**Robotic lawn mower for home lawns up to 1600 m²**

**Who it is for**
- Home owners who want the grass kept short without mowing it themselves.
- We build it for a garden-equipment brand that reviews its suppliers every season. Rolling bearings, shaft seals and screws must therefore be standard sizes that more than one maker stocks.
- Volume: 20,000 a year.

**What it does**
- Runs on a battery, stays inside a boundary wire and drives itself to a charging station.
- Keeps 1600 m² cut.
- Runs 2.2 h on a charge at an average of 40 W, from an 18 V battery.
- Cuts at least 190 mm wide, at 2300 rpm.
- Cutting height covers at least 25 to 55 mm, set by hand without tools, in steps of 6 mm or less.
- Climbs 30% slopes.
- Rides over roots and cones that fit under its body.
- Notices obstacles ahead and feels a collision from any side.
- Shows its status to someone standing in front of it.

**Safety**
- IEC 60335-2-107.
- The cutter stops within 2 s when the mower is lifted or the stop control is pressed.
- The stop control is on top and can be reached without opening anything.

**Limits**
- At most 700 x 480 x 290 mm and 12 kg.
- Can be carried in one hand.
- Lives outdoors all season and is cleaned with a hose: IPX5.
- The owner changes the blades with one common tool.

**Charging station (already fixed)**
- Its tongue is 30 mm wide, with a contact on each side centred 108 mm above the ground.
- It supplies 25 V, 3 A.

---

**What the lawn asks for**

I plan for 10.6 kg, or 104 N. On a 30% slope the pull is 104 x 0.287 = 30 N, plus about 10 N of rolling drag in grass. With 210 mm wheels that is 40 x 0.105 / 2 = 2.1 N m at each wheel. The gearmotors give 2.45 N m rated and 6 N m peak, at 35 rpm, so the mower drives at 0.385 m/s.

With a 219 mm cut it covers 0.385 x 0.219 x 3600 = 300 m² an hour, or about 950 m² a charge. The 7 Ah pack at 18 V holds 126 Wh, which is 3.15 h at 40 W. A 5 Ah pack would give 2.25 h, and ageing would soon take those 2% of reserve. Recharging at 3 A takes about 2 h 40 min, so two runs in a 12-hour day cover some 1900 m² before overlap.

If the cutter jams on a root, tyre grip limits the push. With two thirds of the weight on the drive wheels and a grip of 0.85, that is 104 x 0.67 x 0.85 = 59 N, or about 60 N.

**Two driven wheels and two casters**

Four driven wheels would climb better. But two more gearmotors add 2 x 0.61 = 1.2 kg, which makes 11.8 of the 12 kg allowed before their larger wheels are counted, and fixed wheels scrub the turf in a turn. Two driven rear wheels steer by their difference in speed, and two 84 mm casters at the front swivel freely.

The caster stem is bent from 8 mm stainless rod. With the whole mower on one caster, the load stands 41 mm from the stem's knee: 104 x 41 / 50 = 85 MPa, well below the steel's yield of about 200 MPa.

The drive wheel needs metal at its centre. At 6 N m the shaft's flat would press at up to 90 MPa, too much for plastic. A sintered stainless hub takes that and passes the torque on through a 24 mm hexagon, 20 mm long, at about 3 MPa.

**A shell that is also the bumper**

A bumper strip across the nose would miss collisions at the side. Instead the whole shell floats on four hollow rubber posts, 10 mm each way along the mower and 4 mm across. A magnet under it moves over a sensor on the loop board. At full speed the mower carries 0.5 x 10.6 x 0.385² = 0.8 J. I estimate that the posts take two thirds of it; the braking wheels and a stop ring on the lid take the rest.

Two ultrasonic sensors in shoulder pods look ahead. A 100 mm light strip in the nose shows the status.

**A cutter that gives way to roots**

The cutter must rise when it meets a root. A vertical slide is the obvious answer, but after 44 mm of travel only 54 mm of guide fits under the lid. At the lowest cut, a cone that just fits under the shell meets the front end of a 35° ramp, 178 mm ahead of the disc's centre and 48 mm below the guide. With friction of 0.3, a 60 N push lifts there with 47 N. But it also tilts the slide: (47 x 178 - 60 x 48) / 54 = 102 N at the guide's top and 42 N at its foot. Friction takes 0.3 x 144 = 43 N, and the 4 N left can't lift even the motor.

Two equal links, 120 mm long and 24 mm apart, keep the cutter upright and turn on 6 mm pins. The 60 N push becomes 60 x 135 / 24 = 340 N in the lower link, or 340 / (2 x 8 x 3) = 7 MPa under its bushes, which glass-filled nylon and steel pins carry easily.

The blade shield's rim hangs 4 mm below the blades. Its front is a comb that lets grass in, and each tooth carries a ramped skid. The six middle skids reach the shell's lower edge, 56 mm up, at the lowest cut. The four beside the casters rise only 12 mm.

**One turn of a knob for the height**

The lower link rests on a helical acetal cam under the knob. Nine settings, 36° apart, move the cutter from 20 to 60 mm in 5 mm steps. The link can lift freely off the cam. The slope of 19° would let the cutter's weight turn the cam back, so two spring balls hold it.

**Blades and the ways to stop them**

A rigid bar would hit a stone with the full inertia of the disc. Three small blades on pivots swing back instead. At 2300 rpm each pulls outward with 0.0024 kg x 0.092 m x 241² = 13 N, which holds it out in grass. Each turns on a 6 mm collar pressed into the disc, under a stock M4 flanged button-head screw with thread lock. A shoulder screw would do both jobs, but isn't a standard size.

The 60 W motor drives the disc directly. The disc and blades have an inertia of about 0.0008 kg m², so braking at 0.25 N m takes 0.0008 x 241 / 0.25 = 0.8 s. Shorted windings brake less as the disc slows, so this needs a test.

When the mower is lifted, the casters drop 10 mm and magnets on their stems reach Hall switches. Both down for 0.1 s brake the cutter in hardware. One alone may be a hollow in the lawn and counts only after 0.5 s.

The red stop key is 84 mm wide and moves 7 mm against a spring, from 9 to 17 N. Its magnets work two switches through the lid, so no wire passes there.

**Keeping the hose out**

All boards but the light strip's and the battery's share the dry room of one tub and its lid. The lid closes on a 4.5 mm silicone cord squeezed by 22%, and all 16 screws stand outside the cord. A rubber bellows closes the gap round the moving cutter. Lip seals close the wheel shafts, and membranes let the tub breathe.

The battery lies between the gearmotors, in a bay that opens downward under a gasketed door.

**Shapes for 20,000 a year**

That volume pays for moulds, so nearly all large pieces are injection moulded, with 1 to 2° of draft on most walls:
- ASA for the sunlit skin, and PC for its flap and lens.
- PC-ABS for the tub and lid.
- Glass-filled polypropylene for the cutter cup, shield and wheel cores.
- Glass-filled nylon for the links, disc and motor mounts.

Pins are cold headed. Gaskets are die cut. Blades are stamped, hardened and ground. The disc hub is turned, because it must run true.

**Wiring, assembly and service**

Looms run along the tub's sides in notched ribs, and the cutter's leads have slack for its travel. The docking lead leaves through the tub's front wall, so the lid comes off without it. A 480 mm loop lets the shell be set down beside the mower while still plugged in.

The tub is filled first: cam, cutter, bellows, dock, drives, casters, boards. Then come the lid, battery, shield and disc, the shell and finally the wheels. The blades come off from below with a 2.5 mm hex key.

**Against the brief**

- 1600 m²: to be tested; the sum above leaves little room for overlap.
- 2.2 h at 40 W, 18 V: met by the sum, 3.15 h with a new pack and 7 x 18 x 0.8 / 40 = 2.5 h with one aged to 80%. Dense grass that holds the cutter at 60 W shortens the run; by how much is to be tested.
- Cutting width and speed: met, 219 mm and 2300 rpm.
- Cutting height: met, 20 to 60 mm in 5 mm steps.
- 30% slope: torque met, 2.1 of 2.45 N m; grip on wet grass to be tested.
- Roots and cones: to be tested in the middle. Missed beside the casters, where at the lowest cut an object over 28 mm high meets the shield above the short skids. The casters must move forward to make room for four full skids; how far has to be worked out within the 88 mm of length still free.
- Wire and obstacles ahead: provided, to be tested.
- Collision from any side: missed. The fixed handle stands about 28 mm behind the shell, and the wheels stand out beside it. There the wheel motors' current and the inertial sensor named below must report a knock, with limits to be tested on rough lawn. The nose and the flanks ahead of the wheels are to be tested.
- Status light: a 100 mm strip faces forward; whether it can be read in full sun has to be tested.
- IEC 60335-2-107: to be tested, above all access to the blades through the comb. Its gaps are 14 mm wide, and the blade tips turn about 7 mm behind its face; if the standard's probe touches them, the gaps must be narrowed.
- 2 s stop: missed when only the tail is lifted, otherwise to be tested. Lifting one side leaves 2 - 0.5 - 0.8 = 0.7 s in hand. Waiting a full second for one caster would leave only 0.2 s; the shorter wait may stop the cutter in more hollows. Lifting the tail alone doesn't drop the casters, so for that the main board carries an inertial sensor, an LSM6DSO. It must stop the cutter within the same 2 s and tell a lifted tail from a 30% descent. Up to 17° both tilt alike, so the wheel motors' current must also show whether the wheels carry the mower; the limits of both have to be worked out and tested.
- Stop control: met; it stands in its own opening behind the flap.
- Size: met, 612 x 425 x 254 mm with the shell at the ends of its float.
- Mass: met, 10.6 kg.
- One-hand carrying: met, by a bar at the tail. The finger gap of about 24 mm is tight for thick gloves; if a gloved hand can't grip, the bar must move back.
- IPX5: to be tested. The light strip's board has no seal or coating in the model yet, and needs one first.
- Outdoors all season: not shown. The PC flap and lens and the polypropylene handle need sun-stable grades, and their weathering has to be tested.
- Blade change: met, one hex key.
- Station: the slot and sprung contacts suit the 30 mm tongue. The contacts stand 101 to 115 mm up, centred on the station's 108 mm, and the pack takes at most 21 x 3 = 63 W of the 75 W supplied, which leaves 12 W for the charger's losses. Contact wear and the drive home are to be tested.
- Standard sizes: met for rolling bearings, shaft seals and screws. Both motors have special stepped shafts, which ties us to their makers.
- 20,000 a year: the processes suit it; not costed.

To the buyer: the model that follows still has the casters where they leave no room for four full skids, and an unsealed board in the light strip, and there are no limits yet for the inertial sensor and the wheel motors' current. We can't release the mower until it stops in time for a lifted tail or side and feels a knock at the handle and wheels. The casters' new place must be settled before moulds are ordered.

design.py (build123d, millimetres) builds the pieces and their assembly, and ends with product, the parts list, where each made piece names the folder of its shop programs. Its other words: bodies: what moves as one, the first standing still; joins: how the copies of a body hold; joints: a tree, each at 0 in the pose drawn; stops: copies that meet at the end of a range; loops: pins that close a linkage; followers: pushed along until they touch; rolls: how it runs on the floor; springs: their two ends; cables: drawn only; order: each copy with the way it comes from, and how far; show: about six seconds of the product at work; along: threaded on before the wire is fixed; slings: cloth or cord fast to two bodies; bends: pressed aside as the other moves; yearly: how many are made in a year; spec: the ratings, loads, sizes and flows of such a product; drives: what moves each axis. Part 1 of 4:

FILE: design.py
"""Robotic lawn mower for 1600 m2, guided by a boundary wire. The nose points to -x; x = 0 is the drive axle."""

import math
from functools import cache

from build123d import *


DRAFT, SHUT_OFF = 1.0, 3.0  # of a wall, and of the faces on which a mould's halves meet
SIDES = (-1, 1)  # the mower's left, then its right

# Drive wheels. Their own z runs outward along the axle from the inner face.
WHEEL_R, WHEEL_W, WHEEL_Y = 105, 55, 150
AXLE_Z = WHEEL_R
TREAD_R, RIM_R, RIM_WALL = 94.5, 91.5, 3
LUGS, LUG_ROOT, LUG_TIP, LUG_PHASE = 24, 6.4, 2.4, 5
SPINE_R, SPINE_W = 98, 7
WEB_Z, WEB_T, WHEEL_RIBS, BARB_W = 34, 3.5, 10, 11
DISH_WALL, DISH_BEAD, DISH_SKIRT, DISH_FLOOR = 2, 0.7, 46, 49.5
DISH_R, BARB_Z = RIM_R - RIM_WALL, DISH_SKIRT + 1.6
DISH_FACE = [(83, 56), (81.5, 54.6), (23, 58), (20, 60), (13.5, 60), (13, 59.2), (12, 59.2), (11.5, 60)]
SPOKE_PAIRS, SPOKE_PHASE = 5, 9
NARROW_POCKET = [(27, 1.8), (62, 10.5), (79.5, 16.5)]
WIDE_POCKET = [(23.5, 9.5), (42, 15), (63, 20.5), (78, 19)]

# Shell
SHELL_WALL, SKIRT_Z, SHELL_LEAN = 3.5, 56, 4.5
# Round the flank from the nose: x, y at the skirt; z of the lower crease; set-back and z of the upper crease; x, y, z on the shoulder.
FLANK = [
    (-455, 0, 151, 4, 162, -424, 0, 187),
    (-452, 28, 151, 4, 162, -421, 24, 187),
    (-445, 55, 152, 4, 163, -415, 46, 187),
    (-434, 77, 152, 4, 164, -407, 63, 187),
    (-419, 99, 153, 5, 166, -395, 80, 188),
    (-398, 128, 156, 5, 170, -368, 100, 195),
    (-371, 161, 158, 5, 175, -328, 113, 205),
    (-341, 186, 160, 6, 179, -301, 117, 210),
    (-307, 196, 162, 8, 182, -284, 119, 211),
    (-264, 198, 164, 12, 188, -254, 122, 214),
    (-200, 197, 168, 21, 200, -198, 133, 220),
    (-139, 196, 172, 30, 217, -136, 138, 228),
]
# Corners behind the flank's step: x, y, z at the skirt, the two creases and the shoulder.
HAUNCH = [
    ((-133, 190, SKIRT_Z), (-135, 177, 172), (-133, 156, 217), (-131, 138, 229)),
    ((-58, 187, SKIRT_Z), (-58, 175, 172), (-58, 155, 221), (-60, 138, 233)),
    ((37, 155, SKIRT_Z), (36, 146, 172), (34, 139, 232), (30, 124, 244)),
    ((130, 116, SKIRT_Z), (124, 108, 172), (118, 101, 238), (109, 91, 250)),
]
ARCH = [(-130, 50), (-121, 112), (-116, 140), (-106, 166), (-89, 192)]
ARCH_TOP = [(-57, 209), (-5, 223), (55, 228), (140, 229)]
# Fender sections: x; y of the inner wall; y and z of the crown's edge; y and z of the rim's edge.
FENDER = [(-96, 146, 158, 194, 168, 184), (-62, 152, 163, 220, 187, 211), (-36, 151, 163, 236, 183, 226), (0, 143, 161, 241, 174, 235), (34, 133, 154, 242, 165, 238), (66, 121, 147, 239, 156, 235)]
LIP_Z, SILL_Z, LIP_SLOPE = 76, 90, 28
WINDOW = [(42, SILL_Z), (48, SILL_Z + 2), (52, SILL_Z + 8), (63, 125), (70, 168), (72, 200)]  # half width, z
WINDOW_X = -400
HATCH = [(-228, 66, 14), (2, 70, 10), (26, 46, 10)]
KEY_HATCH = (38, 112, -48, 48, 8)
COVER_SCREWS = [(-322, 30, 204.5), (-230, 108, 224), (-110, 115, 234), (62, 96, 238)]
RAIL_SCREWS = [(-394, 139.5, 61.5, 142), (-330, 194.5, 65.5, 110), (-250, 201.5, 80, 90), (-168, 199.8, 101, 90)]  # x, y, z and the flank's heading
NICHE_W, NICHE_WALL, NICHE_ROOF = 6.4, 1.8, 2.5
FLOAT, SIDE_FLOAT = 10, 4  # the shell gives so far along the mower, and across it
BUMP_MAGNET, BUMP_AT, BUMP_RING = (10, 5), (-318, 0, 167), (14.3, 3, 175)  # the room of the magnet's holder, and the ring's wall and top
SPLITTER, SPLITTER_AT = (26, 16, 7), (-336, 101, 184)  # of the shell's harness

# Top cover: x, z of its edge; lean of the section; the half section's control points (y, height over the edge).
COVER_WALL, SEAM = 3, 0.7
GUSSET = 13  # inside the cover's rim
COVER = [
    (-424, 126, 90, [(10, 26.5), (28, 24.5), (42, 21), (53, 16.5), (59, 9.5), (63, 4.5), (67, 0)]),
    (-421, 138, 89, [(10, 28.5), (28, 26.5), (42, 23), (53, 18), (59, 11), (64.5, 4.5), (69, 0)]),
    (-417.5, 151, 87, [(10, 31), (28, 29), (42, 25.5), (53, 20), (59.5, 12.5), (66, 5), (71, 0)]),
    (-414, 164, 79, [(10, 31.5), (28, 29.5), (42, 26), (53, 21), (60, 14), (67.5, 6), (73.5, 0)]),
    (-409, 173, 52, [(10, 19.5), (28, 19), (42, 17.5), (55, 17), (64, 13), (71.5, 6), (77, 0)]),
    (-392, 182, 27, [(11, 12.5), (32, 12), (48, 11), (60, 13.5), (75, 12), (87, 6), (92, 0)]),
    (-370, 190, 18, [(12, 12), (38, 11), (56, 9), (67, 13.5), (85, 12), (101, 5.5), (105, 0)]),
    (-341, 197, 12, [(15, 13), (45, 12), (64, 9.5), (75, 15.5), (96, 14.5), (114, 5.5), (118, 0)]),
    (-298, 204.5, 6, [(20, 14.5), (54, 13.5), (73, 11), (85, 19.5), (108, 18.5), (125, 6.5), (128, 0)]),
    (-245, 210, 0, [(25, 14), (62, 13), (80, 11), (91, 24), (118, 25.5), (135, 9), (137, 0)]),
    (-190, 214, 0, [(25, 13), (64, 12), (81, 11), (91, 28), (124, 31), (145, 11), (148, 0)]),
    (-130, 218, 0, [(25, 12), (64, 11), (81, 11), (90, 29), (126, 31), (152, 11), (155, 0)]),
    (-60, 222, 0, [(25, 11), (64, 11), (81, 11), (89, 28), (123, 30), (147, 11), (150, 0)]),
    (0, 229, 0, [(25, 8), (64, 8), (80, 8), (87, 23), (116, 24), (138, 10), (140, 0)]),
    (60, 234, 0, [(25, 7), (62, 7), (78, 7), (84, 19), (105, 20), (118, 9), (120, 0)]),
    (122, 237, 0, [(22, 7), (54, 7), (68, 7), (75, 14), (86, 14), (93, 7), (95, 0)]),
]
VALLEY = [(-246, 45, 200), (-236, 80, 8), (130, 78, 0)]
RIDGE_END_X, RIDGE_END_LEAN = 112, 40
LENS_W, LENS_H, LENS_Z, LENS_FLANGE = 100, 13, 146, 3
LENS_SCREW = (-419, 26, 155.5)
LIGHT_X, LIGHT_BOARD, LIGHT_SCREW_Y, LIGHT_PLUG_Y = -431, (-7, 6.5, -39, 39, 1), 34, 6.25

# Side rails: the outer foot in plan, and the ledge by x as (x, y and z of its edge, fall outward)
RAIL_WALL, RAIL_LEAN = 2.8, 3
RAIL_PLAN = [(-420, 97, 0), (-408, 143, 8), (-340, 209, 70), (-270, 211, 200), (-90, 210, 0), (-90, 60, 0), (-400, 60, 0)]
RAIL_LEDGE = [(-430, 115, 71.5, 0.0), (-390, 160, 72, 0.12), (-350, 198, 72.5, 0.24), (-308, 209, 77, 0.32), (-260, 209, 87, 0.3), (-205, 208, 101, 0.28), (-140, 207, 118, 0.25), (-85, 207, 132, 0.25)]
RAIL_TAIL = [(-105, SKIRT_Z), (-117, 83), (-141, 83), (-153, 130)]
RAIL_TIP_Y, RAIL_RAKE = 101, 18

# Sensor pods
POD_WALL, POD_SEAT, POD_TOP, POD_EDGE = 2.2, 176, 213, 4.5
POD_PLAN = [(-368, 130, 0), (-291, 130, 8), (-291, 164, 10), (-368, 162, 0)]
POD_FRONT = [(-358, 130, POD_SEAT), (-342, 162, POD_SEAT), (-351, 130, POD_TOP)]
POD_FACE_X, POD_FACE_T, SENSOR_Y, SENSOR_Z = -335, 2.2, 146.3, 196
SENSOR_D, SENSOR_L, SLEEVE_D, BEZEL_D = 16, 10, 19, 26
POD_SEAM_X, POD_SEAM_Z, POD_STEP = -338, 208, 0.6
POD_GATE_Y, GATE_RELIEF = 147, (3.4, 7, 0.8)  # a pocket in the shell for the burr of the pod's gate
POD_SCREWS, POD_TOWER_Z, POD_CABLE, POD_CABLE_D = [(-313, 153), (-301, 140.5)], 202, (-321, 143), 11
SONAR_PLUG, SONAR_SOCKET = (7, 7), (5, 4)  # diameter and length
SCOOP = [(-376, 124, 0), (-340, 128.5, 0), (-340, 172, 0), (-376, 172, 0)]
SCOOP_Z = 184

# Flap: x, z along its top
FLAP = [(-250, 222.7), (-162, 228.5), (-88, 232), (-13, 235.5), (34, 237.7)]
FLAP_T, FLAP_PIN, FLAP_HINGE, FLAP_OPEN = 2.4, 5, (31, 0, 236.4), 102
HEEL_Y, HEEL_W, HEEL_L, HEEL_DROP, HEEL_STOP_Z = 66, 20, 15, 2.2, 223  # two heels behind the hinge end the flap's swing
FLAP_FOOT, FLAP_MAGNET, MAGNET_SUNK = (-235, 50, 215), (6, 3), 0.4

# Casters
CASTER_R, CASTER_W, CASTER_X, CASTER_Y, TRAIL = 42, 50, -300, 129, 20
CASTER_YAW = (-10, 200)
CASTER_CROWN, CASTER_WALL, CASTER_RECESS = 16, 3, 14
STEM_D, STEM_TOP, STEM_KNEE, STEM_OFFSET, STEM_END, STEM_BEND = 8, 158, 91, 36, 23, 10
STEM_THREAD, AXLE_THREAD, CROSS_PIN, STEM_PLAY = 17, 12, (2.5, 14), 0.2
TOWER_D, TOWER_Z, TOWER_RECESS, CASTER_DROP = 18.5, (114, 133), 22, 10
STEM_CAP_Z, STEM_CAP_BORE, STEM_CAP_WALL = (126, 160.3), 17.4, 1.5
CASTER_BEARING, BEARING_AT, SPACER = (8, 22, 7), 3, (8.2, 12, 3)  # 608
LIFT_MAGNET, LIFT_HALL = (8.2, 15, 6), 14.5  # the Hall switch lies so far beside the stem

# Thread-forming screws as (diameter, length, head, head height, pilot, clearance, boss)
SMALL = (2.9, 9.5, 5.5, 2.4, 2.3, 3.3, 6.5)
LARGE = (4.2, 16, 8, 3.5, 3.3, 4.7, 9)
INSERT_D, INSERT_L = 5, 6
BOARD_T, BOARD_HOLE = 1.6, 3.2

# Tub and lid
TUB_WALL, TUB_DRAFT, RIM_Z, FLOOR_Z, KEEL_Z = 4, 2, 150, 104, 70
TUB_PLAN = [(-345, 122, 16), (-322, 151, 22), (-272, 151, 22), (-232, 122, 30), (118, 122, 22)]
DECK_CUT = [(-400, 200, 0), (-44, 200, 0), (-44, 75, 30), (-24, 35, 30)]
FLANGE_W, CHANNEL_H, GROOVE_W, GROOVE_H, CORD_D = 8, 6.5, 5.5, 3.5, 4.5
LID_SCREWS = [(-357.5, 22, 180), (-357.5, 95, 180), (-297, 163.5, 90), (-200, 134.5, 90), (-115, 134.5, 90), (-48, 134.5, 90), (55, 134.5, 90), (130.5, 55, 0)]  # x, y and the way outward
EAR, EAR_REACH, LID_BOSS_L, EAR_RIB_Y = [(6, 7, 5), (-6, 11, 0)], 12.5, 17, 5.9  # half an ear round its screw, which stands so far outside the wall
LID_WALL, LID_SET, LID_Z, LID_LIP = 3.5, TUB_WALL + 0.4, 164, 4
LID_RIB_Y = 88
SPINE, SPINE_Z, SPINE_RAMP = (-292, -25, -56, 56, 14), 206, ((-297, 186), (-215, 206))
SADDLE, SADDLE_Z = (-14, 107, -110, 110, 16), 194
CONSOLE, CONSOLE_Z, STEP_X, STEP_Z = (-36, 104, -62, 62, 10), 218, 48, 215
RAIN_TOWER, RAIN_Z, RAIN_AT, ELECTRODE = (87, 101, -15, 15, 5), 236, (94, 6), (3, 12, 5.2, 1.6)
LOOM_RIBS, LOOM_Z = [(-225, 95), (-140, 100), (-70, 100)], 122
SWITCH_AT, SWITCH_D, VENT_AT, BUZZER_AT, VENT_D = (74, 94), 20, (74, -94), (36, 24), 5
GLAND_Y, GLAND_Z, SOCKET_AT, GLAND_D = -68, 124, (-320, 36), 12
GLAND_X = TUB_PLAN[0][0] + (RIM_Z - GLAND_Z) * math.tan(math.radians(TUB_DRAFT))

# Shell posts: x, y and z of the foot
POSTS = [(-283, 86, LID_Z), (12, 97, SADDLE_Z)]
POST_D, POST_BORE, POST_L, POST_NECK, POST_BEAD, POST_FLOOR, POST_CUP = 17, 12.4, 26, 16, 1, 3.6, 24
POST_SLEEVE, POST_FLANGE = (4.3, 6, 3), (12, 1)  # the sleeve's flange clamps the post's floor

# Wheel drives: z runs outward along the axle from the seat on the tub
SEAT_Y, SEAT_BORE, SEAT_RING, SEAT_SCREW = 134, 48.4, 58, 25
MOUNT_W, MOUNT_T, MOUNT_NOSE, GEAR_FACE = 64, 4, 26, 12
GEARBOX, GEAR_MOTOR, GEAR_PILOT, GEAR_PCD = (42, 44), (36, 54), (22, 2), 35
SHAFT_D, SHAFT_END, SHAFT_FLAT, LIP_SEAL = 12, 10, 9, (12, 22, 7)  # the wheel nut, at 8 N m, draws the hub onto the shoulder between the two diameters
HUB_Z, HUB_AF, HUB_CORNER, HUB_SPIGOT = 14, 24, 1.5, 17
GASKET_T, GASKET_SET = 1.5, 1.2

# Battery bay
PACK, PACK_X, PACK_Z = (98, 72, 40), 47, 76
BAY, BAY_Z, BAY_MOUTH = (-2.9, 96.9, -36.9, 36.9, 5), 118, (-10, 102, -52, 52, 6)
BAY_SCREWS, BAY_LEAD = [(-8, 65), (46, 65), (100, 65)], (86, 0)
PACK_PLUG, BAY_SOCKET, KEY_FLAT = (10, 12), (16, 18), 1.5  # diameter and length; plug, socket and its hole have a flat so deep
STRAP, STRAP_AT, BATTERY_PAD = (16, 100, 1.5), (58, 45.5), (56, 56)
DOOR_T, DOOR_RIB, DOOR_GASKET, DOOR_GROOVE = 3, 9, (1, 6, 3), 2.1

# Cutter: a 220 circle, drawn at a height of 40
CUTTER_X, CUT_Z, LIFT, FLOAT_UP = -145, 40, 20, 24
CUP_R, CUP_WALL, CUP_Z, CUP_RIM, CUP_TOP, WELL_R = 36, 3, 60, 120, SPINE_Z - LID_WALL - FLOAT_UP, 45
CUTTER_MOTOR, CUTTER_PCD, CUTTER_PILOT, MOTOR_SLEEVE = (50, 56), 36, (22, 2), (4.3, 6, CUP_WALL)
CUTTER_JOURNAL, CUTTER_SHAFT, CUTTER_FLAT, END_THREAD, END_WASHER = 10, 8, 7.5, 9, (4.3, 12, 2.5)
FLANGE_RING, FLANGE_GROOVE = (45, 1.5), (2.1, 1.15)
LINK_X, LINK_L, LINK_ZS, LINK_W, EYE_D, PIN_D = -224, 120, (147, 171), 24, 13, 6
CHEEK_IN, CHEEK_T, CHEEK_BORE = LINK_W / 2 + 0.2, 4, PIN_D - 0.06  # the pins are tight in the cheeks, and turn in the links' bushes
LINK_BUSH = (8, 3, 12, 1)  # body and flange: diameter and length of each
BRACKET_Z, BRACKET_T, BRACKET_SCREWS = 121, 3.6, [(-231, 25), (-212, 25)]
NOSE_R, NOSE_L = 2.1, 17
SHIELD_R, SHIELD_T, SHIELD_SCREW_R, SHIELD_RIM = 117, 3, 30.5, CUT_Z - 4
COMB_GAPS, COMB_PITCH, COMB_GAP, COMB_TOP = 11, 11, 14, CUT_Z + 4
SKID_T, SKID_SLOPE, SKID_SOLE, SKID_NOSE, SKID_CREST, SKID_TAIL = 3.8, 35, 6, 2, 8, 50
SKID_RISES = 3 * [SKIRT_Z + LIFT - SHIELD_RIM] + 2 * [12]  # from the middle outward: up to the shell's skirt at the lowest cut, and short beside the casters
RING_R, RING_T, RING_SCREW_R, RING_SCREW_COUNT = (56, 76.5), 5, 69, 6
FOLD_R, BELLOWS_T, COLLAR_T, BEAD_R, BEAD_H = (39.5, 52.5), 1, 1.5, (61, 64), 3.5
DISC_R, DISC_T, DISC_Z, DISC_SEAT, DISC_PCD = 97, 3, 41.2, 48, 26
DISC_HUB = (14, 3, 36, 5, 18, 7.5)  # pilot, flange and boss: diameter and length of each
SET_SCREW_Z, HUB_CHAMFER = 8.8, 0.5
BLADES, BLADE, BLADE_R, BLADE_TAIL, BLADE_HOLE, BLADE_CORNER, BLADE_BEVEL = 3, (35, 18, 0.6), 86, 11.5, 6.3, 0.6, 15
BLADE_COLLAR = (4.3, 6, 3)  # pressed into the disc up to the insert; the blade turns on the part that stands out
COLLAR_TOP = CUT_Z + BLADE_COLLAR[2]

# Height cam and knob
CAM_X, CAM_Z, CAM_T, CAM_R, TRACK_R, TRACK_W = -68, 115, 3, 33, 25, 3
STEPS, STEP_ANGLE = 9, 36
CAM_SWING = (STEPS - 1) * STEP_ANGLE / 2
CAM_LEAD = LIFT * (CAM_X - TRACK_R - LINK_X) / LINK_L * 360 / CAM_SWING
CAM_SOCKET, JOURNAL_D, JOURNAL_Z, JOURNAL_FLAT, FLAT_Z, CAM_TOP = 17, 11, 195.7, 9.3, 207, 217
DETENT_R, PLUNGER = 28, (6, 7, 4.5, 1.3)  # body diameter and length, ball, stroke
KNOB_D, KNOB_Z, KNOB_TOP, KNOB_WALL, FLUTES = 52, 206.4, 226, 2.4, 12

# Console
DISPLAY_X, DISPLAY, PANE, PANE_T = -13, (28, 62, 5), (24, 58), 1.5
KEYS_X, KEYS, KEY_PITCH, FOIL, FOIL_T = 14, 5, 20, (-31, 26, -54, 54, 6), 0.15
KEY_HOLE, KEY_H, KEY_GAP = 15, 9.5, 0.1  # the foil spans a hole over each switch, and clicks it at about 3 N
STOP_X, STOP_SIZE, STOP_Z, STOP_TOP, STOP_WALL = 66, (34, 84), 222, 243, 2.4
STOP_TRAVEL, STOP_POST_Y, STOP_MAGNET, STOP_MAGNET_Y = STOP_Z - STEP_Z, 51, (8, 4), 31
SPRING_D, SPRING_WIRE, SPRING_L, SPRING_FREE = 10, 0.9, STOP_TOP - STOP_WALL - STEP_Z, 34

# Handle
HANDLE = [(54, 97, 6), (147, 97, 14)]
HANDLE_GAP, HANDLE_TOP, HANDLE_WALL = (40, 130, -69, 69, 12), 218, 3
HANDLE_SCREWS = [(69, 83), (94, 83)]

# Docking block and its contacts
DOCK_PLAN = [(-395, 88, 14), (-372, 113, 10), (-346, 113, 4)]
DOCK_Z, DOCK_TOP, DOCK_WALL, DOCK_BEVEL = 92, 128, 2.8, (84, 35)  # the lower edge rises from this y at this angle
DOCK_SLOT = (-388, -350, -20, 20, 2)  # for the station's tongue, 30 wide
DOCK_FUNNEL = [(-403, 30, 0), (-389.5, 17, 0), (-386, 17, 0)]  # its lips cover the leaves' front edges
DOCK_WELL, DOCK_WELL_Z = (-384, -340, GLAND_Y - 11, GLAND_Y + 11, 4), 113  # room for the gland
DOCK_SCREW, CONTACT_SCREW = (-354.5, 48), (-381.5, 30)
CONTACT_W, CONTACT_T, CONTACT_R, CONTACT_HEEL = 9, 0.3, 1.5, 5
CONTACT_REACH, CONTACT_DROP, LEAF_W = CONTACT_SCREW[1] - DOCK_SLOT[3] - 0.1, 27, 14
LEAF_LEGS, LEAF_BENDS = (CONTACT_W + 1, 21, 3), (19, 39)  # root, ramp and tail

# Boards: x0, x1, y0, y1 and corner radius; the underside's z; screws
MAIN_BOARD, MAIN_Z, MAIN_SCREWS = (-28, 74, -88, 88, 3), 133, [(4, 30), (66, 30)]
LOOP_BOARD, LOOP_Z, LOOP_SCREWS = (-336, -297, -117.5, 117.5, 3), 136, [(-330, 18), (-303, 78)]
DISPLAY_BOARD, DISPLAY_Z, DISPLAY_SCREWS = (-29, 84, -53, 53, 3), CONSOLE_Z - KEY_GAP - KEY_H - BOARD_T, [(-23, 46), (38, 46)]
MAIN_PLUGS = {
    "left": (-21, -56), "left Halls": (-21, -40), "cutter": (-21, 0), "cutter Halls": (-21, 22), "right Halls": (-21, 40), "right": (-21, 56),
    "battery": (67, 12), "switch": (67, 46), "dock": (67, -44), "display": (38, 38), "loop": (-6, 80),
}
LOOP_PLUGS, DISPLAY_PLUGS = {"main": (-303, 56), "shell": (-320, 56)}, {"main": (60, 38), "rain": (78, 0)}


def tan(degrees):
    return math.tan(math.radians(degrees))


def polar(r, degrees):
    return r * math.cos(math.radians(degrees)), r * math.sin(math.radians(degrees))


def both(half):
    """A closed outline from its half on the +y side."""
    return [*half, *[(p[0], -p[1], *p[2:]) for p in reversed(half)]]


def pairs(places):
    """Each place on the +y side with its twin on the -y side."""
    return [(p[0], side * p[1], *p[2:]) for p in places for side in SIDES]


def oblong(x0, x1, y0, y1, r=0):
    return [(x0, y0, r), (x1, y0, r), (x1, y1, r), (x0, y1, r)]


def centred(w, h, r, at=(0, 0)):
    return oblong(at[0] - w / 2, at[0] + w / 2, at[1] - h / 2, at[1] + h / 2, r)


def outline(corners, z, inset=0.0):
    """A level outline through corners (x, y, radius), moved inward by inset."""
    points = [Vector(x, y, z) for x, y, _ in corners]
    hand = math.copysign(1, sum(p.cross(q).Z for p, q in zip(points, points[1:] + points[:1])))
    arcs = []
    for k, (p, (_, _, r)) in enumerate(zip(points, corners)):
        a, b = (points[k - 1] - p).normalized(), (points[(k + 1) % len(points)] - p).normalized()
        bulge, half, middle = math.copysign(1, hand * b.cross(a).Z), math.radians(a.get_angle(b)) / 2, (a + b).normalized()
        p, r = p + middle * (bulge * inset / math.sin(half)), r and max(r - bulge * inset, 0.3)
        arcs.append((p + a * (r / math.tan(half)), p + middle * (r / math.sin(half) - r), p + b * (r / math.tan(half)), r))
    edges = []
    for (start, middle, end, r), following in zip(arcs, arcs[1:] + arcs[:1]):
        edges += [Edge.make_three_point_arc(start, middle, end)] if r else []
        edges.append(Edge.make_line(end, following[0]))
    return Wire(edges)


def prism(corners, z0, z1, draft=DRAFT, inset=0.0, past=0.0):
    """A drafted block that has the outline at z0 and narrows toward z1; past runs it on beyond z0."""
    start = z0 - math.copysign(past, z1 - z0)
    return Solid.make_loft([outline(corners, start, inset - past * tan(draft)), outline(corners, z1, inset + abs(z1 - z0) * tan(draft))], ruled=True)


def peg(d, z0, z1, draft=DRAFT, at=(0, 0)):
    """A drafted boss or core pin that is d across at z0 and narrows toward z1."""
    plane, high = Plane((at[0], at[1], z0), z_dir=(0, 0, z1 - z0)), abs(z1 - z0)
    return Solid.make_cone(d / 2, d / 2 - high * tan(draft), high, plane) if draft else Solid.make_cylinder(d / 2, high, plane)


def rod(d, start, end):
    way = Vector(end) - Vector(start)
    return Solid.make_cylinder(d / 2, way.length, Plane(start, z_dir=way))


def rib(a, b, z0, z1, t, draft=0.5):
    """A rib from a to b in plan, t thick at its root z0."""
    side = Vector(a[1] - b[1], b[0] - a[0]).normalized() * (t / 2)
    return prism([(p[0] + s * side.X, p[1] + s * side.Y, 0) for p, s in ((a, 1), (b, 1), (b, -1), (a, -1))], z0, z1, draft)


def spun(profile):
    """A profile of (r, z) turned about z."""
    return Solid.revolve(Face(Wire.make_polygon([(r, 0, z) for r, z in profile])), 360, Axis.Z)


def across(*runs, reach=300):
    """A side profile carried across the mower. Each run of (x, z) is a spline, or a single corner."""
    runs = [[Vector(x, -reach, z) for x, z in run] for run in runs]
    edges = []
    for run, following in zip(runs, runs[1:] + runs[:1]):
        edges += [Edge.make_spline(run)] if len(run) > 1 else []
        edges.append(Edge.make_line(run[-1], following[0]))
    return Solid.extrude(Face(Wire(edges)), (0, 2 * reach, 0))


def shifted(points, inset):
    """An open line of (u, v) moved to its right by inset."""
    points = [Vector(*p) for p in points]
    normals = [Vector((q - p).Y, -(q - p).X).normalized() for p, q in zip(points, points[1:])]
    moved = [p + (m + n) * (inset / (1 + m.dot(n))) for p, m, n in zip(points, normals[:1] + normals, normals + normals[-1:])]
    return [(p.X, p.Y) for p in moved]


def one(shape):
    """The main solid that a boolean leaves."""
    return max(shape.solids(), key=lambda s: s.volume)


def ring_of(r, count, start=0.0, x=0.0):
    return [(x + polar(r, start + 360 * k / count)[0], polar(r, start + 360 * k / count)[1]) for k in range(count)]


def under(z):
    """All that lies below z."""
    return Solid.make_box(1400, 1000, 400, Plane((-700, -500, z - 400)))


def boss(screw, at, root, tip):
    """A boss for a screw, which has its size at the tip."""
    return peg(screw[6] + 2 * abs(tip - root) * tan(0.5), root, tip, 0.5, at)


def pilot(screw, at, mouth, way, depth=None):
    """The cored hole of a thread-forming screw; way is +1 or -1 along z."""
    return peg(screw[4] + 0.05, mouth, mouth + way * (depth or screw[1] - 1), 0.5, at)


def magnet_seat(size, at, mouth, way, sunk, deep):
    """The glued seat of a disc magnet, and the core behind its ledge; way is +1 or -1 along z."""
    return [peg(size[0] + 0.2, mouth, mouth + way * (size[1] + sunk), 0.5, at), peg(size[0] - 1, mouth, mouth + way * deep, 0.5, at)]


def d_shape(d, flat, z0, z1, draft=0):
    """A shaft or bore with a flat toward +x; flat is the size across it."""
    return one(peg(d, z0, z1, draft).split(Plane((flat - d / 2, 0, z0), z_dir=(1, 0, tan(draft))), Keep.BOTTOM))


def hexagon(across_flats, corner=0):
    return [(*p, corner) for p in ring_of(across_flats / math.sqrt(3), 6)]


# ---- The skin. Each body is the outside at inset 0, and the room inside at an inset of one wall.


@cache
def flank_rings(inset):
    """Skirt, lower crease, upper crease and shoulder of the shell, each from the nose to the tail on the +y side."""
    foot = Edge.make_spline([Vector(*p[:2]) for p in both(FLANK)[len(FLANK) : -1] + FLANK], parameters=list(range(2 * len(FLANK) - 1)))
    rings = [[], [], [], []]
    for k, (x, y, low, back, high, *shoulder) in enumerate(FLANK):
        along = foot.tangent_at(Vector(x, y))
        inward = Vector(along.Y, -along.X)
        crease = Vector(x, y, low) + inward * ((low - SKIRT_Z) * tan(SHELL_LEAN))
        upper = Vector(crease.X, crease.Y, high) + inward * back
        for ring, p in zip(rings, (Vector(x, y, SKIRT_Z), crease, upper, Vector(*shoulder))):
            ring.append(p)
    for corner in HAUNCH:
        for ring, p in zip(rings, corner):
            ring.append(Vector(*p))
    moved = [[], [], [], []]
    for k, column in enumerate(zip(*rings)):
        if k < len(FLANK):
            along = foot.tangent_at(Vector(*FLANK[k][:2]))
            inward = Vector(along.Y, -along.X) - Vector(k == len(FLANK) - 1, 0)
        else:
            inward = Vector(*((-1, -1), (-0.1, -1), (-0.3, -1), (-1, -0.6))[k - len(FLANK)])
        level = Vector(0, -1) if k >= len(FLANK) - 1 else inward
        section = shifted([(p.dot(level), p.Z) for p in column], inset)
        for ring, p, (u, z) in zip(moved, column, section):
            ring.append(Vector(p.X, p.Y, z) + level * (u - p.dot(level)) + Vector((inward.X - level.X) * inset, 0))
    return moved


def ring_wire(ring):
    flank, haunch = ring[: len(FLANK)], ring[len(FLANK) - 1 :]
    twin = lambda points: [Vector(p.X, -p.Y, p.Z) for p in reversed(points)]
    corners, steps = haunch + twin(haunch), [0]
    for a, b in zip(FLANK, FLANK[1:]):
        steps.append(steps[-1] + math.dist(a[:2], b[:2]))
    front = Edge.make_spline(twin(flank[1:]) + flank, parameters=[steps[-1] - s for s in steps[:0:-1]] + [steps[-1] + s for s in steps])
    return Wire([front, *[Edge.make_line(p, q) for p, q in zip(corners, corners[1:])]])


@cache
def flank_body(inset):
    skirt, crease, upper, shoulder = flank_rings(inset)
    foot = [p + (q - p) * ((SKIRT_Z - 6 - inset - p.Z) / (q.Z - p.Z)) for p, q in zip(skirt, crease)]
    return Solid.make_loft([ring_wire(r) for r in (foot, crease, upper, shoulder, [Vector(p.X, p.Y, 270) for p in shoulder])], ruled=True)


def cover_rows():
    """The top cover's sections as rows of numbers, with one more faired in between each two."""
    rows = [[x, z, lean, *[v for point in half for v in point]] for x, z, lean, half in COVER]
    ends = [[2 * a - b for a, b in zip(*pair)] for pair in (rows[:2], rows[:-3:-1])]
    padded, faired = [ends[0], *rows, ends[1]], rows[:1]
    for k, row in enumerate(rows[1:]):
        faired += [[(9 * (b + c) - a - d) / 16 for a, b, c, d in zip(*padded[k : k + 4])], row]
    return faired


def under_cover(inset):
    """All that lies behind and below the top cover's edge."""
    (x0, z0, *_), (x1, z1, *_) = COVER[0], COVER[3]
    foot = (x0 - (x1 - x0) / (z1 - z0) * (z0 - 40), 40)
    edge = shifted([foot, *[row[:2] for row in cover_rows()[6:]], (170, 239)], inset)
    return across(edge[:1], edge[1:-1], edge[-1:], [(170, 40)])


def deck_z(x):
    return next(z0 + (z1 - z0) * (x - x0) / (x1 - x0) for (x0, z0, *_), (x1, z1, *_) in zip(COVER, COVER[1:]) if x0 <= x <= x1) - SEAM


def lip_body(inset):
    """The bevelled lip under the nose opening."""
    wires = []
    for z in (LIP_Z - 33, SILL_Z + 6 - inset):
        back = (LIP_Z - SKIRT_Z) * tan(SHELL_LEAN) + (z - LIP_Z) * tan(LIP_SLOPE) + inset * 1.13
        front = [Vector(x, y, z) for x, y in shifted([(x, -y) for x, y, *_ in FLANK[5:0:-1]] + [p[:2] for p in FLANK[:6]], back)]
        wires.append(Wire([Edge.make_spline(front), Edge.make_line(front[-1], front[0])]))
    return Solid.make_loft(wires, ruled=True)


def fender_body(inset):
    rows = []
    for k, (x, inner, crown, top, rim, edge) in enumerate(FENDER):
        a, b = FENDER[max(k - 1, 0)], FENDER[min(k + 1, len(FENDER) - 1)]
        drop = inset * (math.hypot(1, (b[3] - a[3]) / (b[0] - a[0])) - 1)
        section = shifted([(inner - 3, 170), (inner, top + 0.5), (crown, top), (rim, edge), (rim + 3, 170)], inset)
        rows.append(Wire.make_polygon([(x + 6 * (k == len(FENDER) - 1), y, 170 - inset if z < 176 else z - drop) for y, z in section]))
    end = Plane((FENDER[-1][0] - inset, 0, FENDER[-1][3]), z_dir=(1, 0, tan(3)))
    return Solid.make_loft(rows).split(end, Keep.BOTTOM)


def arch_body(grow=0.0):
    """The cut for both wheel arches and the open tail. It spares the sockets of the rear posts."""
    line = shifted(ARCH + ARCH_TOP, -grow)
    arch = across([(line[0][0], 30)], line[: len(ARCH)], line[len(ARCH) :], [(200, line[-1][1])], [(200, 30)])
    return one(arch.cut(*[peg(POST_CUP + 2 * SHELL_WALL + 4, z + POST_L - 2, 250, 0, (x, y)) for x, y, z in pairs(POSTS[1:])]))


def window_body(grow=0.0):
    """The nose opening, which runs up into the notch for the top cover."""
    rows = [outline(oblong(-470, WINDOW_X + grow + (z - SILL_Z) * tan(3), -y - grow, y + grow), z - grow) for y, z in WINDOW]
    return Solid.make_loft(rows, ruled=True)


@cache
def cover_loft(inset):
    wires = []
    for x, z, lean, *half in cover_rows():
        up, half = Vector(-math.sin(math.radians(lean)), 0, math.cos(math.radians(lean))), list(zip(half[::2], half[1::2]))
        points = shifted([(-y, h) for y, h in reversed(half)] + half, inset)
        points[0], points[-1] = (points[0][0], -2 * inset), (points[-1][0], -2 * inset)
        poles = [Vector(x, y, z - inset / 2 * (z == COVER[0][1])) + up * h for y, h in points]
        arch = Edge.make_bspline(poles, [0, 0, *range(len(poles) - 1), len(poles) - 2, len(poles) - 2], 2)
        seam = (poles[0] + poles[-1]) / 2
        wires.append(Wire([Edge.make_line(seam, poles[0]), arch, Edge.make_line(poles[-1], seam)]))
    return Solid.make_loft(wires)


@cache
def cover_body(inset):
    end = Plane((RIDGE_END_X - inset * 1.4, 0, 240), z_dir=(1, 0, tan(RIDGE_END_LEAN)))
    return one(cover_loft(inset).split(end, Keep.BOTTOM) - prism(both(VALLEY), 200, 270, -2, -inset))


def rail_body(inset):
    ledge = [Wire.make_polygon([(x, 40, 40), (x, 230, 40), (x, 230, z - inset - (230 - y) * fall), (x, 40, z - inset + (y - 40) * fall)]) for x, y, z, fall in RAIL_LEDGE]
    tail = shifted([(RAIL_TAIL[0][0] + 5, SKIRT_Z - 9), *RAIL_TAIL[1:]], -inset)
    side = across(*[[p] for p in tail], [(-440, tail[-1][1])], [(-440, tail[0][1])])
    tip = Plane((0, RAIL_TIP_Y + inset, SKIRT_Z), z_dir=(0, 1, -tan(RAIL_RAKE)))
    wedge = one(prism(oblong(-440, -380, 40, 140), SKIRT_Z - 9, 90, 0).split(tip, Keep.BOTTOM))
    return one(one(one(prism(RAIL_PLAN, SKIRT_Z, 135, RAIL_LEAN, inset, past=inset) & Solid.make_loft(ledge)) & side) - wedge)


def pod_front(back=0.0):
    a, b, c = (Vector(*p) for p in POD_FRONT)
    normal = (c - a).cross(b - a).normalized()
    return Plane(a - normal * back, z_dir=normal)


def pod_body(inset):
    block = prism(POD_PLAN, POD_SEAT, POD_TOP - inset, 2, inset, past=inset)
    crown = [e for e in block.edges() if e.bounding_box().min.Z > POD_TOP - inset - 0.1 and e.center().X > POD_PLAN[0][0] + 6]
    return block.fillet(POD_EDGE - inset, crown)


def dish_body(inset):
    """The wheel cover with its ten spokes."""
    face = [(r + inset * 0.5 * (k < 2), z - inset) for k, (r, z) in enumerate(DISH_FACE[:4] if inset else DISH_FACE)]
    edge = [(DISH_R - inset, DISH_SKIRT - inset), (DISH_R - inset, BARB_Z - 0.1), (DISH_R - DISH_BEAD - 0.1 - inset, BARB_Z - 0.1), (DISH_R - 1 - inset, 55 - inset * 0.6), (DISH_R - 2 - inset * 0.6, 56 - inset)]
    dish = spun([(0, DISH_SKIRT - inset), *edge, *face, (0, face[-1][1])])
    pockets = []
    for half, turn in ((NARROW_POCKET, 0), (WIDE_POCKET, 180 / SPOKE_PAIRS)):
        floor = prism(both([(r, y, 0) for r, y in half]), 55, DISH_FLOOR - inset, 14, -inset * 1.03, past=7)
        pockets += [Rot(0, 0, turn + 360 * k / SPOKE_PAIRS) * floor for k in range(SPOKE_PAIRS)]
    return one(dish.cut(*pockets))


# ---- Shell, covers and what they carry


def pod_pocket(grow):
    plan = [(POD_FRONT[0][0] - 1, POD_PLAN[0][1], 0), *POD_PLAN[1:3], (POD_FRONT[1][0], POD_PLAN[3][1] + 0.8, 0)]
    return prism(plan, POD_SEAT - grow, 230, -2, -0.3 - grow)


@cache
def shell_body(inset):
    with BuildPart() as shell:
        add(one(flank_body(inset) & under_cover(inset + SEAM).fuse(lip_body(inset))))
        add([fender_body(inset), fender_body(inset).mirror(Plane.XZ)])
        recesses = [pod_pocket(inset), prism(SCOOP, SCOOP_Z - inset, 215, -8, -inset)]
        for recess in recesses:
            add([recess, recess.mirror(Plane.XZ)], mode=Mode.SUBTRACT)
        # Sockets for the posts, and towers for the top cover's screws
        add([peg(POST_CUP + 2 * inset, z + POST_L + SHELL_WALL - inset, 250, -3, (x, y)) for x, y, z in pairs(POSTS)], mode=Mode.SUBTRACT)
        add([peg(15 - 2 * inset, z - inset, deck_z(x) - 9 - inset, -4, (x, y)) for x, y, z in pairs(COVER_SCREWS)])
    return one(shell.part)


def screw_towers(depth):
    """Niches under the rails and towers under the pods, in which their screws sit: the outside at depth 0, the inside at 1."""
    half, roof = NICHE_W / 2 + NICHE_WALL * (1 - depth), NICHE_ROOF * depth
    plan = [(-9 - 6 * depth, -half, 0), (half, -half, half - 0.6), (half, half, half - 0.6), (-9 - 6 * depth, half, 0)]
    towers = [Location((x, y, 0), (0, 0, heading)) * prism(plan, z - roof, SKIRT_Z - 2, -0.6) for x, y, z, heading in RAIL_SCREWS]
    towers += [peg(2 * half, POD_TOWER_Z - roof, POD_SEAT - 1 - 4 * depth, -DRAFT, at) for at in POD_SCREWS]
    return towers + [tower.mirror(Plane.XZ) for tower in towers]


def heel_face():
    """The plane in which the undersides of the flap's heels lie when it is open."""
    return Plane(FLAP_HINGE, z_dir=Vector(0, 0, 1).rotate(Axis.Y, FLAP_OPEN)).offset(-HEEL_DROP)


def heel_slots():
    hx, face = FLAP_HINGE[0], heel_face()
    z = deck_z(hx) - SHELL_WALL - 1
    front = face.origin.X - (z - face.origin.Z) * face.z_dir.Z / face.z_dir.X
    return [prism(oblong(front, hx + HEEL_L + 1.5, y - HEEL_W / 2 - 0.8, y + HEEL_W / 2 + 0.8), z, 250, -3) for y in (-HEEL_Y, HEEL_Y)]


def shell_openings(grow=0.0):
    return [window_body(grow), prism(both(HATCH), 195, 250, -3, -grow), prism(oblong(*KEY_HATCH), 220, 250, -3, -grow), *heel_slots()]


@cache
def make_shell():
    (hx, _, hz), (bx, by, bz), (sx, sy, sz) = FLAP_HINGE, BUMP_AT, SPLITTER_AT
    with BuildPart() as shell:
        add(shell_body(0))
        add(screw_towers(0))
        add(shell_body(SHELL_WALL), mode=Mode.SUBTRACT)
        add(screw_towers(1), mode=Mode.SUBTRACT)
        add(under(SKIRT_Z), mode=Mode.SUBTRACT)
        add(arch_body(), mode=Mode.SUBTRACT)
        # Stops for the flap's heels, and the boss of the harness splitter
        stops = [rib((hx - 6, y - HEEL_W / 2), (hx - 6, y + HEEL_W / 2), deck_z(hx) - 2.5, HEEL_STOP_Z, 5, DRAFT) for y in (-HEEL_Y, HEEL_Y)]
        add([one(stop.split(heel_face(), Keep.BOTTOM)) for stop in stops])
        add(boss(LARGE, (sx, sy), deck_z(sx) - 1.8, sz))
        add(shell_openings(), mode=Mode.SUBTRACT)
        # Saddles for the flap's pins, and seats for the magnets that hold it shut
        add([prism(oblong(hx - 2.3, hx + 2.3, y - 3.5, y + 3.5), deck_z(hx) - 2, hz - FLAP_PIN / 2 - 0.1) for y in (-82.5, 82.5)])
        add([peg(FLAP_MAGNET[0] + 4, deck_z(x) - 1.5, z, DRAFT, (x, y)) for x, y, z in pairs([FLAP_FOOT])])
        add([hole for x, y, z in pairs([FLAP_FOOT]) for hole in magnet_seat(FLAP_MAGNET, (x, y), z, -1, MAGNET_SUNK, z - deck_z(x))], mode=Mode.SUBTRACT)
        # Holder for the collision magnet, braced to meet the lid's ring
        add(peg(BUMP_MAGNET[0] + 5, deck_z(bx) - 1.6, bz, DRAFT, (bx, by)))
        brace = rib((6, 0), (20, 0), deck_z(bx), BUMP_RING[2] + 3, 2.2).split(Plane((6, 0, BUMP_RING[2] + 3), z_dir=(1.6, 0, -1)), Keep.BOTTOM)
        add([one(Pos(bx, by) * Rot(0, 0, a) * brace & under_cover(SEAM + 1)) for a in range(45, 360, 90)])
        add(magnet_seat(BUMP_MAGNET, (bx, by), bz, 1, 0, deck_z(bx) - 4.5 - bz), mode=Mode.SUBTRACT)
        # Holes
        holes = [peg(SMALL[5], z + 1, z - 5, 0, (x, y)) for x, y, z in pairs(COVER_SCREWS)]
        holes += [peg(POST_NECK + 0.2, z + POST_L - 1, z + POST_L + 5, 0, (x, y)) for x, y, z in pairs(POSTS)]
        holes += [peg(SMALL[5], POD_TOWER_Z + 1, POD_TOWER_Z - 5, 0, at) for at in pairs(POD_SCREWS)]
        holes += [peg(POD_CABLE_D, POD_SEAT + 1, POD_SEAT - 5, 0, at) for at in pairs([POD_CABLE])] + [pilot(LARGE, (sx, sy), sz, 1, 10.5)]
        holes += [peg(SMALL[5], z + 1, z - 5, 0, (x, y)) for x, y, z, _ in pairs(RAIL_SCREWS)]
        reliefs = pairs([(POD_PLAN[1][0] + 0.1 - GATE_RELIEF[0] / 2, POD_GATE_Y)])
        holes += [prism(centred(*GATE_RELIEF[:2], 0.8, at), POD_SEAT + 0.2, POD_SEAT - GATE_RELIEF[2], SHUT_OFF) for at in reliefs]
        add(holes, mode=Mode.SUBTRACT)
    return one(shell.part)


def lens_window(grow, draft=-0.6):
    """The light strip's opening, which widens toward the front; the lens in it narrows."""
    plan = oblong(-LENS_H / 2, LENS_H / 2, -LENS_W / 2, LENS_W / 2, LENS_H / 2 - 0.5)
    return Pos(LIGHT_X + 4, 0, LENS_Z) * Rot(0, -90, 0) * prism(plan, 0, 30, draft, -grow)


def flap_notches():
    """They open downward, and trap the flap's pins on the shell's saddles."""
    with BuildPart() as notch:
        with BuildSketch(Plane.XZ):
            with Locations(FLAP_HINGE[::2]):
                Circle(FLAP_PIN / 2 + 0.15)
                Trapezoid(FLAP_PIN + 1.36, 10, 90 - SHUT_OFF, align=(Align.CENTER, Align.MAX))
        extrude(amount=87, both=True)
    return notch.part


@cache
def make_top_cover():
    with BuildPart() as cover:
        add(cover_body(0))
        gussets = [rib((x + 8, side * (half[-1][0] - GUSSET)), (x + 8, side * (half[-1][0] + 6)), z + 28, z - 9, 2.2) for x, z, _, half in COVER[6:14] for side in SIDES]
        add(one(cover_body(COVER_WALL).cut(*gussets)), mode=Mode.SUBTRACT)
        screws = pairs([*COVER_SCREWS, LENS_SCREW])
        add([one(boss(SMALL, (x, y), z + 36, z) & cover_body(COVER_WALL / 2)) for x, y, z in screws])
        add([pilot(SMALL, (x, y), z, 1, 8) for x, y, z in screws], mode=Mode.SUBTRACT)
        add(lens_window(0), mode=Mode.SUBTRACT)
        add(flap_notches(), mode=Mode.SUBTRACT)
    return one(cover.part)


@cache
def make_light_lens():
    x, y, z = LENS_SCREW
    with BuildPart() as lens:
        add(one(lens_window(0, 0.6) & cover_loft(0.1)))
        add(one(lens_window(LENS_FLANGE) & cover_loft(COVER_WALL + 0.25)))
        add(cover_loft(COVER_WALL + 1.9), mode=Mode.SUBTRACT)
        forward = Pos(LIGHT_X, 0, LENS_Z) * Rot(0, -90, 0)
        for side in SIDES:
            # A slotted lug under the cover's boss, and a boss for the light board
            lug = forward * prism(oblong(z - LENS_Z - 2.65, z - LENS_Z + 0.25, side * y - 5, side * y + 5), 16, LIGHT_X - x - 4, 0.55)
            add(one(lug & cover_loft(COVER_WALL + 1).fuse(prism(oblong(x - 12, x + 12, -40, 40), z - 5, z + 5, 0))))
            add(forward * prism(centred(8, SMALL[5], 0, (z - LENS_Z, side * y)), LIGHT_X - x + SMALL[5] / 2, LIGHT_X - x - 8, -DRAFT), mode=Mode.SUBTRACT)
            add(one(forward * boss(SMALL, (0, side * LIGHT_SCREW_Y), 18, 0) & cover_loft(COVER_WALL + 1)))
            add(forward * pilot(SMALL, (0, side * LIGHT_SCREW_Y), 0, 1, 9), mode=Mode.SUBTRACT)
    return one(lens.part)


def flap_sheet(top, bottom):
    return across([(x, z - top) for x, z in FLAP], [(x, z - bottom) for x, z in reversed(FLAP)])


@cache
def make_flap():
    hx, _, hz = FLAP_HINGE
    with BuildPart() as flap:
        add(flap_sheet(0, FLAP_T))
        add(prism(both(VALLEY), 200, 270, 0, 0.3), mode=Mode.INTERSECT)
        add([rod(FLAP_PIN, (hx, side * 72, hz), (hx, side * 85, hz)) for side in SIDES])
        add([prism(oblong(hx - HEEL_L, hx + HEEL_L, y - HEEL_W / 2, y + HEEL_W / 2), hz + 0.3, hz - HEEL_DROP, 0) for y in (-HEEL_Y, HEEL_Y)])
        add([prism(oblong(hx + 2, hx + HEEL_L, y - HEEL_W / 2, y + HEEL_W / 2), hz, hz + 1.1, 0) for y in (-HEEL_Y, HEEL_Y)])
        add([peg(FLAP_MAGNET[0] + 3.2, FLAP[0][1], z, 0.5, (x, y)) for x, y, z in pairs([FLAP_FOOT])])
        add([hole for x, y, z in pairs([FLAP_FOOT]) for hole in magnet_seat(FLAP_MAGNET, (x, y), z, 1, MAGNET_SUNK, FLAP[0][1] - z - 1.5)], mode=Mode.SUBTRACT)
        with Locations((FLAP[0][0] - 22, 0, FLAP[0][1])):
            Cylinder(36, 20, mode=Mode.SUBTRACT)  # finger notch
    return one(flap.part)


@cache
def make_right_rail():
    with BuildPart() as rail:
        add(rail_body(0))
        add(rail_body(RAIL_WALL), mode=Mode.SUBTRACT)
        add([one(boss(SMALL, (x, y), z + 20, z) & rail_body(RAIL_WALL / 2)) for x, y, z, _ in RAIL_SCREWS])
        add([pilot(SMALL, (x, y), z, 1, 8.2) for x, y, z, _ in RAIL_SCREWS], mode=Mode.SUBTRACT)
        add(rail_cut(0.3), mode=Mode.SUBTRACT)
    return one(rail.part)


def rail_cut(gap):
    """The flank that a rail lies against, run straight on past the wheel arch."""
    wires = []
    for z in (SKIRT_Z - 8, 140):
        line = shifted([p[:2] for p in FLANK[2:]] + [(-70, FLANK[-1][1])], (z - SKIRT_Z) * tan(SHELL_LEAN) - gap)
        points = [Vector(x, y, z) for x, y in line]
        wires.append(Wire([Edge.make_spline(points), *Wire.make_polygon([points[-1], (-70, 20, z), (points[0].X, 20, z), points[0]], close=False).edges()]))
    return Solid.make_loft(wires, ruled=True)


def make_left_rail():
    with BuildPart() as rail:
        add(make_right_rail().mirror(Plane.XZ))
    return one(rail.part)


@cache
def make_right_pod():
    with BuildPart() as pod:
        add(pod_body(0))
        add(pod_body(POD_WALL), mode=Mode.SUBTRACT)
        split(bisect_by=pod_front(), keep=Keep.BOTTOM)
        # A seam parts the hood from the roof, which is set in all round
        add(prism(oblong(POD_SEAM_X, -280, 120, 175), POD_SEAM_Z, POD_TOP + 1, -SHUT_OFF) - Pos(0, 0, POD_STEP / 2) * pod_body(POD_STEP), mode=Mode.SUBTRACT)
        add(rib((POD_SEAM_X, 120), (POD_SEAM_X, 175), POD_TOP + 0.2, POD_TOP - 0.8, 1.4, 10), mode=Mode.SUBTRACT)
        # Ribs before and behind the face plate
        for x in (POD_FACE_X - 0.9, POD_FACE_X + POD_FACE_T + 0.9):
            for y0, y1 in ((POD_PLAN[0][1] + 1.6, SENSOR_Y - 12.2), (SENSOR_Y + 12.2, POD_PLAN[3][1] - 1.2)):
                add(one(rib((x, y0), (x, y1), POD_TOP, POD_TOP - 9, 1.6) & pod_body(POD_WALL / 2)))
        add([one(boss(SMALL, at, POD_TOP, POD_TOWER_Z) & pod_body(POD_WALL / 2)) for at in POD_SCREWS])
        add([pilot(SMALL, at, POD_TOWER_Z, 1, 9) for at in POD_SCREWS], mode=Mode.SUBTRACT)
    return one(pod.part)


def make_left_pod():
    with BuildPart() as pod:
        add(make_right_pod().mirror(Plane.XZ))
    return one(pod.part)

@cache
def make_pod_face():
    """Its x is the mower's z, and its z points forward."""
    low, high, half = POD_SEAT - SENSOR_Z + 0.1, POD_TOP - POD_WALL - SENSOR_Z - 0.2, 13.7
    with BuildPart() as face:
        add(prism([(low, -half, 0), (high, 1.2 - half, 2.6), (high, half - 1.2, 2.6), (low, half, 0)], 0, POD_FACE_T))
        add(peg(SLEEVE_D + 3.6, 0, POD_FACE_T - SENSOR_L - 1))
        add(spun([(SLEEVE_D / 2, POD_FACE_T), (BEZEL_D / 2 - 1.2, POD_FACE_T), (BEZEL_D / 2 - 1.6, POD_FACE_T + 1.4), (SLEEVE_D / 2 + 1.2, POD_FACE_T + 1.4)]))
        add([peg(SLEEVE_D, 0.8, -12, -0.5), peg(SENSOR_D + 1, 0, 5, -DRAFT)], mode=Mode.SUBTRACT)
    return one(face.part)


@cache
def make_sensor_sleeve():
    back = POD_FACE_T - SENSOR_L
    with BuildPart() as sleeve:
        add(spun([(SENSOR_D / 2 - 0.2, 0.8), (SLEEVE_D / 2 + 0.25, 0.8), (SLEEVE_D / 2 + 0.25, back - 1.2), (5, back - 1.2), (5, back), (SENSOR_D / 2 - 0.2, back)]))
    return sleeve.part


@cache
def make_shell_post():
    r, neck, top = POST_D / 2, POST_NECK / 2, POST_L + SHELL_WALL
    with BuildPart() as post:
        with BuildSketch(Plane.XZ):
            Polygon((POST_SLEEVE[1] / 2, 0), (r + 1.5, 0), (r + 1.5, 2), (r, 4), (r, POST_L - 4), (r + 2.5, POST_L - 2), (r + 2.5, POST_L), (neck, POST_L), (neck, top), (neck + POST_BEAD, top), (neck + POST_BEAD, top + 1), (neck - 0.6, top + 5), (POST_BORE / 2, top + 5), (POST_BORE / 2, POST_FLOOR), (POST_SLEEVE[1] / 2, POST_FLOOR), align=None)
        revolve(axis=Axis.Z)
    return post.part



AXLES = [Location((0, side * WHEEL_Y, AXLE_Z), (-90 * side, 0, 0)) for side in SIDES]
SEATS = [Location((0, side * SEAT_Y, AXLE_Z), (-90 * side, 0, 0)) for side in SIDES]
SEAT_HOLES = pairs([(-SEAT_SCREW, SEAT_SCREW), (SEAT_SCREW, SEAT_SCREW)])
CASTERS = pairs([(CASTER_X, CASTER_Y)])
RING_SCREWS = ring_of(RING_SCREW_R, RING_SCREW_COUNT, 30, CUTTER_X)
DETENTS, DETENT_Z = pairs([(CAM_X, DETENT_R)]), CAM_Z - 0.2
FLOOR_TOP, KEEL_TOP = FLOOR_Z + TUB_WALL, KEEL_Z + TUB_WALL
EARS = [Location((x, side * y, 0), (0, 0, side * heading)) for x, y, heading in LID_SCREWS for side in SIDES]
GLAND = Location((GLAND_X, GLAND_Y, GLAND_Z), (0, -90 - TUB_DRAFT, 0))


def sector(r0, r1, middle, angle, z0, z1):
    """A stop lug between two radii and two radial faces."""
    a, b = middle - angle / 2, middle + angle / 2
    return prism([(*polar(r0, a), 0), (*polar(r1, a), 0), (*polar(r1, b), 0), (*polar(r0, b), 0)], z0, z1, 0.5)


@cache
def tub_body(inset):
    with BuildPart() as tub:
        add(prism(both(TUB_PLAN), RIM_Z, KEEL_Z + inset, TUB_DRAFT, inset, past=inset))
        add(prism(both(DECK_CUT), KEEL_Z - 5, FLOOR_Z + inset, TUB_DRAFT, -inset), mode=Mode.SUBTRACT)
        add(prism(oblong(*BAY_MOUTH), KEEL_Z, PACK_Z + inset, TUB_DRAFT, -inset), mode=Mode.SUBTRACT)
        add(prism(oblong(*BAY), PACK_Z, BAY_Z + inset, DRAFT, -inset), mode=Mode.SUBTRACT)
        add([peg(TOWER_RECESS + 2 * inset, FLOOR_Z, TOWER_Z[0] + inset, TUB_DRAFT, at) for at in CASTERS], mode=Mode.SUBTRACT)
    return one(tub.part)


@cache
def motor_seat():
    """Ring, ribs and four bosses on the tub's side, which a slide forms."""
    root = -16
    with BuildPart() as seat:
        add(peg(SEAT_RING + 0.6, root, -GASKET_SET))
        add([boss(LARGE, at, root, 0) for at in SEAT_HOLES])
        add([rib(a, b, root, -GASKET_SET - 1, 2.6) for a, b in zip(ring_of(27, 4, 45), ring_of(33, 4, 45))])
    return one(seat.part)


def gland_hole(outward):
    """It goes through the tub's front wall, and a slide forms it."""
    return rod(GLAND_D + 0.3, (GLAND_X + TUB_WALL + 2, GLAND_Y, GLAND_Z), (GLAND_X - outward, GLAND_Y, GLAND_Z))


def bush_seat(at, mouth):
    return peg(STEM_D + 2.2, mouth, sum(TOWER_Z) / 2, 0.5, at)
